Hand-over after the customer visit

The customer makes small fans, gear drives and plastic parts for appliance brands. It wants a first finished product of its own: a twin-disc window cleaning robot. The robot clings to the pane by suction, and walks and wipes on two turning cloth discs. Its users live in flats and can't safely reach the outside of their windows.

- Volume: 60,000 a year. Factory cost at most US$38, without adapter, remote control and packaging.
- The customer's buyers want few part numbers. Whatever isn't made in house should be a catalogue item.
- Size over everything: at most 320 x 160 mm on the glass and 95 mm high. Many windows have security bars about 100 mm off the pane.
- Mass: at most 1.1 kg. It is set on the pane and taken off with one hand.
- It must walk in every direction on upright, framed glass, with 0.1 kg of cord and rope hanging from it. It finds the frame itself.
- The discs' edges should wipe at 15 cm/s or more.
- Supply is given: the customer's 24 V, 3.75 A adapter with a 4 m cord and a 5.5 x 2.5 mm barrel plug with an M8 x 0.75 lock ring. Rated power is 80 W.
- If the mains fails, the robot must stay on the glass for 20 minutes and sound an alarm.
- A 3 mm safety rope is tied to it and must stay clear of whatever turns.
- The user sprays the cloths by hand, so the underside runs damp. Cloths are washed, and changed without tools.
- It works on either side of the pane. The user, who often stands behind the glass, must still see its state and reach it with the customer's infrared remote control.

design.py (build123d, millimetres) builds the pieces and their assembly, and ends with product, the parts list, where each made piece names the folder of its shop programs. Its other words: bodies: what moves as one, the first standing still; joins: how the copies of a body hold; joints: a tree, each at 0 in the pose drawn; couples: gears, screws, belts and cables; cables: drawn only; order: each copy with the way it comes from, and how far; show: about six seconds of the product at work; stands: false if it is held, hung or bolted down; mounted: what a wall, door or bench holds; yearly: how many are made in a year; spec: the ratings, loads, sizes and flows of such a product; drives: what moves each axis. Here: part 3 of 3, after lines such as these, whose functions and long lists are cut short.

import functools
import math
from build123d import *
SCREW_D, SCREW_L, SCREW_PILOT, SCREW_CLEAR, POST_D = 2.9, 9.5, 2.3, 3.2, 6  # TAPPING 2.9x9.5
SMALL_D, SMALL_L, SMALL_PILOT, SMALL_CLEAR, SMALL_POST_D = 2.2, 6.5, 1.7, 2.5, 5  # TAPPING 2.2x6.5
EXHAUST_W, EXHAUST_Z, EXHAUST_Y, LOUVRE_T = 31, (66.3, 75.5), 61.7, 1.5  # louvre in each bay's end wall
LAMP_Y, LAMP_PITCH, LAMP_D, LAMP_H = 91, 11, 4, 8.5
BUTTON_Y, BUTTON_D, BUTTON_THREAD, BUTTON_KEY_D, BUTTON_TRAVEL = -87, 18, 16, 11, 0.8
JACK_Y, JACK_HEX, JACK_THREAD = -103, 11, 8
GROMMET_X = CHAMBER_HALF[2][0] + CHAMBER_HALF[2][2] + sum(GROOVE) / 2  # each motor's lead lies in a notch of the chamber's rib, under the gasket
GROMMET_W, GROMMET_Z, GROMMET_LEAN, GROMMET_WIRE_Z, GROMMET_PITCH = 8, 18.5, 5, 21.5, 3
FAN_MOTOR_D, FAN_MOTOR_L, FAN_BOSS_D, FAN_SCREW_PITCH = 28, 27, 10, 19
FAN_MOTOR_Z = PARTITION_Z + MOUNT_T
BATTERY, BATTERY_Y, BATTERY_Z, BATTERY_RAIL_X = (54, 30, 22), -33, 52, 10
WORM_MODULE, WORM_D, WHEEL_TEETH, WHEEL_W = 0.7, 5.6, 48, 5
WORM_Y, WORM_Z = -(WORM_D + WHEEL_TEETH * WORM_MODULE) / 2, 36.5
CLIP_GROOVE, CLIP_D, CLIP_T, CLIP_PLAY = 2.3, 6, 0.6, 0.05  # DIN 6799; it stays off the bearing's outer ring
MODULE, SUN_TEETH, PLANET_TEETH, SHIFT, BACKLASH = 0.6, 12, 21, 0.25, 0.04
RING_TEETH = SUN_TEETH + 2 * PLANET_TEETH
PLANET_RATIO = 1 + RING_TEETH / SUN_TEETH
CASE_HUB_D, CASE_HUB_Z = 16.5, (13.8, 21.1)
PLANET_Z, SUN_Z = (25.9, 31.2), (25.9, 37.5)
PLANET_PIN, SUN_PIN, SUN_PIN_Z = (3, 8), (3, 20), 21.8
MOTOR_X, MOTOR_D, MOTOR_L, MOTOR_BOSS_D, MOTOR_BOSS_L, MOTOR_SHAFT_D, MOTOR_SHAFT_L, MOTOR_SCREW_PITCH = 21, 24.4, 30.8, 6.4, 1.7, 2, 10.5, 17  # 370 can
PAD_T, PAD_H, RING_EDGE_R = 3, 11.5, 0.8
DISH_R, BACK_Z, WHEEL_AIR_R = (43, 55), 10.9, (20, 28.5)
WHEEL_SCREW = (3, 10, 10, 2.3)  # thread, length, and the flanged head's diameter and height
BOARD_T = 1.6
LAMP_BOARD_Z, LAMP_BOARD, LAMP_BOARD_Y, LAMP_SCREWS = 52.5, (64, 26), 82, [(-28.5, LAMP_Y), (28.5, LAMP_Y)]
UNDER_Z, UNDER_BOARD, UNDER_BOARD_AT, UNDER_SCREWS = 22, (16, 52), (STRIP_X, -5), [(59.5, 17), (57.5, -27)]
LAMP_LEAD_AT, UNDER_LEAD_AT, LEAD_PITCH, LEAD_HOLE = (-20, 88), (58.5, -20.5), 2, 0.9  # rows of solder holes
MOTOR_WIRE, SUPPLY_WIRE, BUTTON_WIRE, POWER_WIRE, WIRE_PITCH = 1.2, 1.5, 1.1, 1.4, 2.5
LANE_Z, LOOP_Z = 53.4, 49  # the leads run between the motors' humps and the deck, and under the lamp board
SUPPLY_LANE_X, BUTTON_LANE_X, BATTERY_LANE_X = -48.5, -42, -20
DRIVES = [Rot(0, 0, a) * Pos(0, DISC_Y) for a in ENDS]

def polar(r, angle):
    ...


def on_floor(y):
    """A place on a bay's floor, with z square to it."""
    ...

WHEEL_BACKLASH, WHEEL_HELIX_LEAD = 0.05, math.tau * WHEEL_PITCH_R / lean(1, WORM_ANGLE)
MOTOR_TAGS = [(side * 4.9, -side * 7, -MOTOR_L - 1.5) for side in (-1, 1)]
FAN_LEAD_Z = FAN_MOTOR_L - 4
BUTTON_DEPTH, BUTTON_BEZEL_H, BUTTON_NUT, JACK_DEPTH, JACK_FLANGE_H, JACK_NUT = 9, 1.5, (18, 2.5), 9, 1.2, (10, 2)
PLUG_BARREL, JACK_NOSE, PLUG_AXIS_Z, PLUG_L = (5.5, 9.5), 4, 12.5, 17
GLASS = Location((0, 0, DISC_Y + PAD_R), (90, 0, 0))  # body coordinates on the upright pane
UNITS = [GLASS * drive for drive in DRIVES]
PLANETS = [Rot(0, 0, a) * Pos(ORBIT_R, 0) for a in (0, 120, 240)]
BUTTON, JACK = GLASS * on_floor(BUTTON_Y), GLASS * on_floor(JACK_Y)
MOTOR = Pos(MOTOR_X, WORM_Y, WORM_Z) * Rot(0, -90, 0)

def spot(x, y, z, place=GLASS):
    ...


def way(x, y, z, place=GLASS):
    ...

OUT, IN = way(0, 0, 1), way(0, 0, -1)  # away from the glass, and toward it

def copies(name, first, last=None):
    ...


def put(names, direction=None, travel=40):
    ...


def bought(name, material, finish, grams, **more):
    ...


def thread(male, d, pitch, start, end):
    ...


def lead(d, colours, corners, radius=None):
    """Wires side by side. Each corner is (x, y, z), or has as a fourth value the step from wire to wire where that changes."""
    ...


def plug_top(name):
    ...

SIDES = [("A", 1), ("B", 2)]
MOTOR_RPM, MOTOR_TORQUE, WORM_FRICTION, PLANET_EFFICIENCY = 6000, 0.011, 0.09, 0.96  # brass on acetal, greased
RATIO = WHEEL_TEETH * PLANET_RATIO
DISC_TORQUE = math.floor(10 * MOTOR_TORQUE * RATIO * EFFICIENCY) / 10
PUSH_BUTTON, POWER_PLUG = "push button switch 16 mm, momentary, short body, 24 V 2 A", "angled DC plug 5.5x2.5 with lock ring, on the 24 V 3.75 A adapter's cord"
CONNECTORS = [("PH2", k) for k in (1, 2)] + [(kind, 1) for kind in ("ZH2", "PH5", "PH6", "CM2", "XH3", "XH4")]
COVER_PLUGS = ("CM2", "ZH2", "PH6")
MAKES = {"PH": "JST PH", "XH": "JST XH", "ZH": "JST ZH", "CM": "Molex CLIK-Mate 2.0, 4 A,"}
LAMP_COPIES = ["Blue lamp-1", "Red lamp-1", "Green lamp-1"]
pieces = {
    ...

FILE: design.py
    "Button nut": bought("panel nut M16x1", "brass", "nickel", 1.5, threads=[thread(False, BUTTON_THREAD, 1, (0, 0, 0), (0, 0, -BUTTON_NUT[1]))]),
    "Jack": bought("DC jack 5.5x2.5 locking panel socket, 24 V 5 A", "brass", "chrome", 4, threads=[thread(True, JACK_THREAD, 0.75, (0, 0, 0), (0, 0, -6)), thread(True, JACK_THREAD, 0.75, (0, 0, JACK_FLANGE_H), (0, 0, JACK_NOSE))]),
    "Jack nut": bought("panel nut M8x0.75", "brass", "nickel", 0.6, threads=[thread(False, JACK_THREAD, 0.75, (0, 0, 0), (0, 0, -JACK_NUT[1]))]),
    "Power plug": bought(POWER_PLUG, "PVC", "#26262a plastic", 4),
    "Plug lock ring": bought(POWER_PLUG, "brass", "chrome", 1, threads=[thread(False, JACK_THREAD, 0.75, (0, 0, JACK_FLANGE_H + 0.3), (0, 0, JACK_NOSE))]),
    **{f"{colour} lamp": bought(f"LED 4 mm flat top, {colour.lower()}, 20 mA", "epoxy", f"{tint} plastic", 0.2) for colour, tint in (("Blue", "#2490f0"), ("Red", "#f01414"), ("Green", "#4fa84f"))},
    "Pressure sensor": bought("pressure sensor XGZP6859D, -10 to 0 kPa, 3.3 V", "PPS", "black plastic", 0.5),
    "Grommet": bought("silicone slot grommet, moulded onto a two-core motor lead", "silicone", "black rubber", 0.3),
    "Pad elastic": bought("braided elastic 3 x 1, a loop 290 long", "rubber", "#d0cece fabric", 1),
    "Sensor tube": bought("silicone tube 4 x 2, 37 long", "silicone", "white rubber", 0.4),
    **{f"{kind} socket": bought(f"{MAKES[kind[:2]]} header, {kind[2]} pins", "PA66", "#f0ead8 plastic", 0.4) for kind, _ in CONNECTORS},
    **{f"{kind} plug": bought(f"{MAKES[kind[:2]]} plug housing with crimp contacts, {kind[2]} ways", "PA66", "white plastic", 0.1 if kind == "ZH2" else 0.4) for kind, _ in CONNECTORS},
    **{f"Worm bearing {ring}": {"bought": "BEARING 684"} for ring in ("inner", "outer")},
    "Worm clip": {"bought": f"DIN6799 {CLIP_GROOVE}"},
    "Planet pin": {"bought": "ISO2338 {}x{}".format(*PLANET_PIN)},
    "Sun pin": {"bought": "ISO2338 {}x{}".format(*SUN_PIN)},
    **{name: {"bought": f"TAPPING {SCREW_D}x{SCREW_L}"} for name in ("Housing screw", "Drive screw", "Partition screw", "Mount screw", "Main board screw")},
    **{name: {"bought": f"TAPPING {SMALL_D}x{SMALL_L}"} for name in ("Lid screw", "Board screw")},
    # These machine screws are bought with a locking patch on the thread
    "Motor screw": {"bought": "ISO7045 M3x4"},
    "Fan motor screw": {"bought": "ISO7045 M3x6"},
    "Wheel screw": bought("pan head screw M3x10 with a 10 mm flange and a nylon patch", "stainless steel", "steel", 1.2, threads=[thread(True, WHEEL_SCREW[0], 0.5, (0, 0, 0), (0, 0, -WHEEL_SCREW[1]))]),
}

# The discs take turns at standing still on the pane. Here disc A stands, and the body swings about it and carries disc B along.
# Disc B turns the way in which its friction lifts the body, so it reverses as the body passes the upright
bodies = {"disc A": [], "body": [], "fan": ["Fan rotor-1", "Impeller hub-1", "Impeller-1", "Shroud-1"], "button": ["Button key-1"]}
joins = [*[[name, "Cover-1", "glue"] for name in copies("Grille", 1, 2) + copies("Louvre", 1, 2)], ["Lamp window-1", "Cover-1", "glue"], ["Cap rim-1", "Cover-1", "glue"], ["Cap-1", "Cap rim-1", "glue"],
         ["Warning label-1", "Cover-1", "glue"], ["Rating label-1", "Base-1", "glue"], ["Under window-1", "Base-1", "glue"], ["Battery pad-1", "Battery-1", "glue"],
         ["Impeller hub-1", "Fan rotor-1", "press"], ["Impeller-1", "Impeller hub-1", "overmould"], ["Shroud-1", "Impeller-1", "weld"],
         ["Pressure sensor-1", "Main board-1", "solder"], ["Sensor tube-1", "Pressure sensor-1", "press"], ["Sensor tube-1", "Partition-1", "press"],
         *[[name, "Lamp board-1", "solder"] for name in LAMP_COPIES],
         *[[f"{kind} socket-{k}", "Main board-1", "solder"] for kind, k in CONNECTORS],
         # Each plug is held by its contacts and the detent of its housing, and pulls out by hand
         *[[f"{kind} plug-{k}", f"{kind} socket-{k}", "press"] for kind, k in CONNECTORS]]
joints, couples, drives, drive_steps, disc_steps = [], [], [], [], []

for (side, n), unit in zip(SIDES, UNITS):
    one = lambda name: f"{name}-{n}"
    some = lambda name, count: copies(name, (n - 1) * count + 1, n * count)
    disc, worm_way = f"disc {side}", way(-1, 0, 0, unit)
    bodies[disc] = [*map(one, ("Pad", "Pad elastic", "Cloth ring", "Wheel", "Drive hub", "Wheel screw", "Output shaft", "Carrier", "Sun pin")), *some("Planet pin", 3)]
    bodies[f"sun {side}"] = [one("Sun"), one("Worm wheel")]
    bodies[f"worm {side}"] = [one("Worm"), one("Worm bearing inner"), one("Worm clip"), one("Drive rotor")]
    on, moves, axis = (disc, "body", IN) if side == "A" else ("body", disc, OUT)
    joints += [{"name": disc, "type": "hinge", "on": on, "moves": moves, "at": spot(0, 0, sum(CASE_HUB_Z) / 2, unit), "axis": axis},
               {"name": f"sun {side}", "type": "hinge", "on": "body", "moves": f"sun {side}", "at": spot(0, 0, sum(SUN_Z) / 2, unit), "axis": OUT},
               {"name": f"worm {side}", "type": "hinge", "on": "body", "moves": f"worm {side}", "at": spot(MOTOR_X, WORM_Y, WORM_Z, unit), "axis": worm_way}]
    couples += [{"follows": f"sun {side}", "drive": disc, "ratio": PLANET_RATIO, "between": [one("Sun"), some("Planet", 3)[0]], "planet": True},
                {"follows": f"worm {side}", "drive": f"sun {side}", "ratio": WHEEL_TEETH, "between": [one("Worm"), one("Worm wheel")]}]
    for k, (place, name) in enumerate(zip(PLANETS, some("Planet", 3)), 1):
        bodies[f"planet {side}{k}"] = [name]
        joints.append({"name": f"planet {side}{k}", "type": "hinge", "on": disc, "moves": f"planet {side}{k}", "at": spot(0, 0, sum(PLANET_Z) / 2, unit * place), "axis": OUT})
        couples.append({"follows": f"planet {side}{k}", "drive": disc, "ratio": -RING_TEETH / PLANET_TEETH, "between": [name, one("Gear case")], "planet": True})
    drives.append({"joint": disc, "by": [one("Drive motor"), one("Drive rotor")], "rated": DISC_TORQUE, "peak": 3, "speed": round(6 * MOTOR_RPM / RATIO)})
    joins += [*[[name, one("Gear case"), "press"] for name in some("Shaft bush", 2)], *[[name, one("Carrier"), "press"] for name in some("Planet pin", 3)],
              [one("Carrier"), one("Output shaft"), "glue"],  # retaining compound; the hexagon carries the torque
              [one("Worm bearing inner"), one("Worm"), "press"], [one("Worm wheel"), one("Sun"), "press"], [one("Sun pin"), one("Output shaft"), "press"], [one("Worm"), one("Drive rotor"), "press"],
              [one("Drive hub"), one("Output shaft"), "press"], [one("Wheel"), one("Drive hub"), "press"],
              [one("Seal foam"), "Base-1", "glue"], [one("Felt seal"), one("Seal foam"), "glue"], [one("Pad elastic"), one("Pad"), "sew"], [one("Cloth ring"), one("Wheel"), "snap"]]
    lower_bush, upper_bush = some("Shaft bush", 2)
    drive_steps += [
        {"group": f"carrier {side}", "steps": [put(one("Carrier")), put(some("Planet pin", 3), OUT, 12), put(one("Output shaft"), OUT, 25), put(one("Sun pin"), OUT, 10)]},
        {"group": f"sun {side}", "steps": [put(one("Worm wheel")), put(one("Sun"), IN, 15)]},
        {"group": f"worm {side}", "steps": [put(one("Worm")), put([one("Worm bearing inner"), one("Worm bearing outer")], worm_way, 10), put(one("Worm clip"), OUT, 10)]},
        {"group": f"motor {side}", "steps": [put([one("Drive motor"), one("Drive rotor")]), put(one("Motor plate"), worm_way, 15), put(some("Motor screw", 2), worm_way, 15),
                                            put(f"@worm {side}", worm_way, 15)]},
        # 1.5 g of PAO grease with PTFE go on the gears and into the worm's trough before the lid
        {"group": f"drive {side}", "steps": [put(one("Gear case")), put(lower_bush, IN, 10), put(upper_bush, OUT, 25), put(f"@carrier {side}", OUT, 35), put(one("Drive hub"), IN, 10),
                                            put(some("Planet", 3), OUT, 15), put(f"@motor {side}", OUT, 25),
                                            {**put(f"@sun {side}", OUT, 12), "lead": round(WHEEL_HELIX_LEAD), "at": spot(0, 0, WORM_Z, unit)},  # it winds in along its slanting teeth
                                            put(one("Gear lid"), OUT, 20), put(some("Lid screw", 3), OUT, 15)]},
        put(f"@drive {side}", OUT, 40), put(some("Drive screw", 3), OUT, 30), put(one("Grommet"), OUT, 15)]
    disc_steps += [put(one("Wheel"), IN, 15), put(one("Wheel screw"), IN, 15),
                   {"group": f"pad {side}", "steps": [put(one("Pad")), put(one("Pad elastic"), OUT, 10)]},
                   {"group": f"cloth {side}", "steps": [put(one("Cloth ring")), put(f"@pad {side}", IN, 15)]}, put(f"@cloth {side}", IN, 15)]
joints += [{"name": "fan", "type": "hinge", "on": "body", "moves": "fan", "at": spot(0, 0, FAN_MOTOR_Z), "axis": IN},
           {"name": "button", "type": "slide", "on": "body", "moves": "button", "at": spot(0, 0, 0, BUTTON), "axis": way(0, 0, -1, BUTTON), "range": [0, BUTTON_TRAVEL]}]
drives.append({"joint": "fan", "by": ["Fan motor-1", "Fan rotor-1"], "rated": 0.018, "peak": 0.025, "speed": 6 * 28000})

order = [
    put("Base-1"), put(["Under window-1", "Rating label-1", "Seal foam-1", "Seal foam-2"], IN, 10), put(copies("Felt seal", 1, 2), IN, 10),
    *drive_steps,
    put("Under board-1", OUT, 25), put(copies("Board screw", 3, 4), OUT, 25),
    {"group": "partition", "steps": [put("Partition-1"), put("Gasket-1", IN, 10)]},
    put("@partition", OUT, 35), put(copies("Partition screw", 1, 8), OUT, 35),
    # The impeller is not pushed on its hub but injected round it
    {"group": "impeller", "steps": [put("Impeller hub-1"), put("Impeller-1", IN, 15), put("Shroud-1", IN, 15)]},
    {"group": "fan", "steps": [put("Fan mount-1"), put(["Fan motor-1", "Fan rotor-1"], OUT, 35), put(copies("Fan motor screw", 1, 2), IN, 20), put("@impeller", IN, 20)]},
    # The fan is run up and balanced to 0.08 g mm (G6.3) by notching the impeller's ring through the mount's slots
    put("@fan", OUT, 30), put(copies("Mount screw", 1, 4), OUT, 25),
    {"group": "main board", "steps": [put("Main board-1"), put(["Pressure sensor-1"] + [f"{kind} socket-{k}" for kind, k in CONNECTORS], OUT, 10)]},
    put("@main board", OUT, 25), put(copies("Main board screw", 1, 4), OUT, 25),
    put("Sensor tube-1", OUT, 10), put("Battery-1", OUT, 30), put("Battery pad-1", OUT, 10),
    put([f"{kind} plug-{k}" for kind, k in CONNECTORS if kind not in COVER_PLUGS], OUT, 15),
    {"group": "lamp board", "steps": [put("Lamp board-1"), put(LAMP_COPIES, OUT, 10)]},
    {"group": "cover", "steps": [put("Cover-1"), put("Louvre-1", way(0, 1, 0), 70), put("Louvre-2", way(0, -1, 0), 70),
                                 put("Lamp window-1", way(0, 0, 1, GLASS * on_floor(LAMP_Y)), 8), put("Warning label-1", OUT, 25), put("Grille-1", way(1, 0, 0), 20), put("Grille-2", way(-1, 0, 0), 20),
                                 put("Cap rim-1", OUT, 15), put("Cap-1", OUT, 10), put(["Button-1", "Button key-1"], way(0, 0, 1, BUTTON), 25), put("Button nut-1", way(0, 0, -1, BUTTON), 20),
                                 put("Jack-1", way(0, 0, 1, JACK), 25), put("Jack nut-1", way(0, 0, -1, JACK), 20), put("@lamp board", IN, 45), put(copies("Board screw", 1, 2), IN, 45)]},
    # The fitted cover lies on its back along the base's left side while its three unlike plugs go in, and is then turned over onto it
    put([f"{kind} plug-1" for kind in COVER_PLUGS], OUT, 15),
    put("@cover", OUT, 65), put(copies("Housing screw", 1, 6), IN, 40),
    *disc_steps,
    put(["Power plug-1", "Plug lock ring-1"], way(0, 0, 1, JACK), 20),
]


def fitted(steps):
    """The copies that these steps put in."""
    return [name for step in steps for name in (fitted(step["steps"]) if "steps" in step else step["put"]) if not name.startswith("@")]


bodies["body"] = [name for name in fitted(order) if not any(name in names for names in bodies.values())]

RED, BLACK, YELLOW, BLUE, GREEN, WHITE = [f"{colour} plastic" for colour in ("red", "black", "yellow", "blue", "green", "white")]
X, Y = Vector(1, 0, 0), Vector(0, 1, 0)


def over(name, z=LANE_Z):
    """The last two corners of a lead: over its plug, and on it."""
    x, y, top = plug_top(name)
    return [(x, y, z), (x, y, top)]


def motor_leads(drive, beyond):
    """From a motor's two tags down to the grommet, through it and up beside the chamber; beyond gives each wire's further corners."""
    cables, rise_x = [], GROMMET_X + 5.6
    for tag, colour in zip(MOTOR_TAGS, (BLACK, RED)):
        x, y, z = (MOTOR * Pos(tag)).position
        side = math.copysign(1, y - WORM_Y)
        wire_y = WORM_Y + side * GROMMET_PITCH / 2
        near = [(x, y, z), (x, wire_y, GROMMET_WIRE_Z), (rise_x, wire_y, GROMMET_WIRE_Z), (rise_x, wire_y, 31)]
        cables += lead(MOTOR_WIRE, [colour], [tuple((drive * Pos(corner)).position) for corner in near] + beyond(side), 3 * MOTOR_WIRE)
    return cables


def service_loop(x, low, to_x):
    """Corners of a wire that leaves the cover's last comb and hangs in the bay beside the chamber, away from the fan."""
    return [(x, -34, LANE_Z), (to_x, -19, LANE_Z - 2), (to_x, -19, low), (to_x, -8, low), (to_x, -8, LANE_Z - 2)]


def from_tag(panel_y, depth, pitch, side, to_x):
    """The first two corners of a wire that leaves a tag of the jack or the button toward -x."""
    x, y, z = (on_floor(panel_y) * Pos(-1, side * pitch / 2, -depth - 1.2)).position
    return [(x, y, z), (to_x, y, z)]


# Supply rails and what they feed
#   +24V   adapter, 24 V 3.75 A: cord, plug, jack, two 0.34 mm2 wires, CM2, 4 A fuse; 3.6 A at most (fan 1.85 A, both drives at their limit, logic)
#          charger, CN3704 step-down, 0.5 A and 16.8 V within 1%, with precharge, end of charge and thermistor; it rests while the robot is on
#   VBAT   battery, 14.8 V, 1.7 A at the holding speed, 2.7 A at most, 40 uA when off: XH3 (plus, minus, thermistor), 4 A fuse
#   VBUS   from the adapter through a transistor that shuts under 18.5 V, else from the battery through a Schottky diode;
#          both pass the main switch, a transistor that the button turns on and that then holds itself on
#          fan motor, 1.1 A at work, 2.7 A peak: its own driver, XH4 (plus, minus, speed, tacho); while the drives have power, a divider caps its speed at 88%
#   VDRIVE from the adapter only, through a transistor of its own, 1.7 A at most
#          drive motors A and B, 0.4 A each at rated torque, limited to 0.85 A: one DRV8870 H-bridge with shunt each, PH2
#   +3V3   step-down converter from +24V or VBUS, 0.1 A: microcontroller, inertial chip, pressure sensor (tube to the chamber), buzzer
#          lamp board, three lamps and receiver: PH6; under board, two lamps and receiver: PH5
#   Button: ZH2. A press turns VBUS on, and cuts VDRIVE without firmware while the fan runs on. After a long press the controller lets VBUS go,
#          and only the charger and its lamps stay on the adapter
(supply_x, supply_y, _), (_, b_y, _), (a_x, a_y, _), (_, lamps_y, _) = map(plug_top, ("supply", "drive B", "drive A", "lamps"))
cables = [
    # The cord hangs loose and runs on for 4 m to the adapter; its first stretch is drawn, fast to the body
    {"d": 3, "finish": "#26262a rubber", "through": [["body", spot(0, -PLUG_L, PLUG_AXIS_Z, JACK), way(0, -1, 0, JACK)], ["body", spot(0, -150, 69.5), way(0, -1, 0)], ["body", spot(0, -230, 69.5), way(0, -1, 0)]]},
    *[wire for side, colour in ((-1, RED), (1, BLACK)) for lane in [SUPPLY_LANE_X + side * WIRE_PITCH / 2] for wire in lead(SUPPLY_WIRE, [colour], [
        *from_tag(JACK_Y, JACK_DEPTH, 2.5, side, -28), (lane, -81, LANE_Z), *service_loop(lane, 24, lane - 1.5), (lane + 1.2, 3, LANE_Z),
        (supply_x + side, supply_y, LANE_Z), (supply_x + side, supply_y, plug_top("supply")[2])], 3 * SUPPLY_WIRE)],
    *[wire for side in (-1, 1) for lane in [BUTTON_LANE_X + side * WIRE_PITCH / 2] for wire in lead(BUTTON_WIRE, [WHITE], [
        *from_tag(BUTTON_Y, BUTTON_DEPTH, 2, side, -28), (lane, -78, LANE_Z), *service_loop(lane, 34, -46.3 + 0.7 * side), (lane - 1.5, 3, LANE_Z),
        (lane - 1.5, 18, LANE_Z), *[(x, y + 0.75 * side, z) for x, y, z in over("button", LOOP_Z + 1 + side)]], 3 * BUTTON_WIRE)],
    *motor_leads(DRIVES[0], lambda side: [(61, 70, 38 - side), (52, 90, 46 - side), (a_x + side, a_y, 51.5 - side), (a_x + side, a_y, plug_top("drive A")[2])]),
    *motor_leads(DRIVES[1], lambda side: [(-61.5, -36, 39 + side), (-61.5, 4, 42 + side), (-56, b_y - side, 50.5), *[(x, y - side, z) for x, y, z in over("drive B", 50.5)]]),
    *lead(POWER_WIRE, [RED, BLACK, YELLOW], [(BATTERY_LANE_X, BATTERY_Y + BATTERY[1] / 2, 58, X * WIRE_PITCH), (BATTERY_LANE_X, -8, 58), (BATTERY_LANE_X, 4, LANE_Z),
                                             (BATTERY_LANE_X, plug_top("battery")[1], LANE_Z, (X + Y) * WIRE_PITCH), (*over("battery")[0], Y * WIRE_PITCH), over("battery")[1]]),
    *lead(POWER_WIRE, [RED, BLACK, BLUE, YELLOW], [(0, FAN_MOTOR_D / 2 + 0.5, FAN_MOTOR_Z + FAN_LEAD_Z, X * WIRE_PITCH), (0, 22, FAN_MOTOR_Z + FAN_LEAD_Z), (0, 36, LANE_Z),
                                                   (0, plug_top("fan")[1], LANE_Z, (X + Y) * WIRE_PITCH), (*over("fan")[0], Y * WIRE_PITCH), over("fan")[1]]),
    *lead(1, [RED, BLACK, YELLOW, BLUE, WHITE], [(*UNDER_LEAD_AT, UNDER_Z + BOARD_T, X * LEAD_PITCH), (*UNDER_LEAD_AT, 34), (42, UNDER_LEAD_AT[1] + 8, LANE_Z - 1.4, X * 1.4), (42, 20, LANE_Z - 1.4), (42, 35, LANE_Z),
                                                 (42, plug_top("under")[1], LANE_Z, (X + Y) * 1.4), (*over("under")[0], Y * 2), over("under")[1]]),
    # a loop on the partition's roof lets the cover be lifted 100 mm with this lead plugged in
    *lead(1, [RED, BLACK, YELLOW, BLUE, WHITE, GREEN], [(*LAMP_LEAD_AT, LAMP_BOARD_Z, -Y * LEAD_PITCH), (*LAMP_LEAD_AT, LOOP_Z), (-8, LAMP_LEAD_AT[1] + 1.5, LOOP_Z, -Y * 1.15),
                                                        (18, LAMP_LEAD_AT[1] + 1.5, LOOP_Z, -(X + Y) * 1.15), (18, lamps_y, LOOP_Z, (Y - X) * 1.15), (-22, lamps_y, LOOP_Z, Y * 1.15),
                                                        (*over("lamps", LOOP_Z)[0], Y * 2), over("lamps")[1]], 3.1),
]

product = {
    "name": "Twin-disc window cleaning robot",
    "yearly": 60000,
    "pieces": pieces,
    "bodies": bodies,
    "joins": joins,
    "joints": joints,
    "couples": couples,
    "drives": drives,
    "cables": cables,
    "order": order,
    "stands": False,
    "mounted": ["Pad-1"],  # suction holds both pads on the pane, with 69 N at 2800 Pa; nothing is bolted
    "show": [{"move": {"button": BUTTON_TRAVEL}, "seconds": 0.3}, {"move": {"button": 0, "fan": 720}, "light": True, "seconds": 0.5},
             {"move": {"fan": 3600, "disc A": 30, "disc B": 180}, "seconds": 1.4}, {"move": {"fan": 6120, "disc A": 0, "disc B": 340}, "seconds": 1.25},
             {"move": {"fan": 9000, "disc A": -30, "disc B": 160}, "seconds": 1.4}, {"move": {"fan": 11520, "disc A": 0, "disc B": 0}, "seconds": 1.25}],
    # On the battery the fan holds 2400 Pa (59 N) at 19400 rpm, which needs 11.1 V and 23 W: 20 minutes take 7.7 of its 11.1 Wh.
    "spec": {"size": [145, 86, 290], "grams": 950, "volts": 24, "watts": 80,
             "loads": [{"joint": f"disc {side}", "newton_metres": DISC_TORQUE} for side, _ in SIDES],
             "flows": [{"of": "air", "bar": 0.03, "in": spot(*polar(sum(WHEEL_AIR_R) / 2, 30), PAD_T + 2, unit), "out": spot(0, end * (EXHAUST_Y - 3), sum(EXHAUST_Z) / 2), "bore": 4}
                       for unit, end in zip(UNITS, (1, -1))]},
}
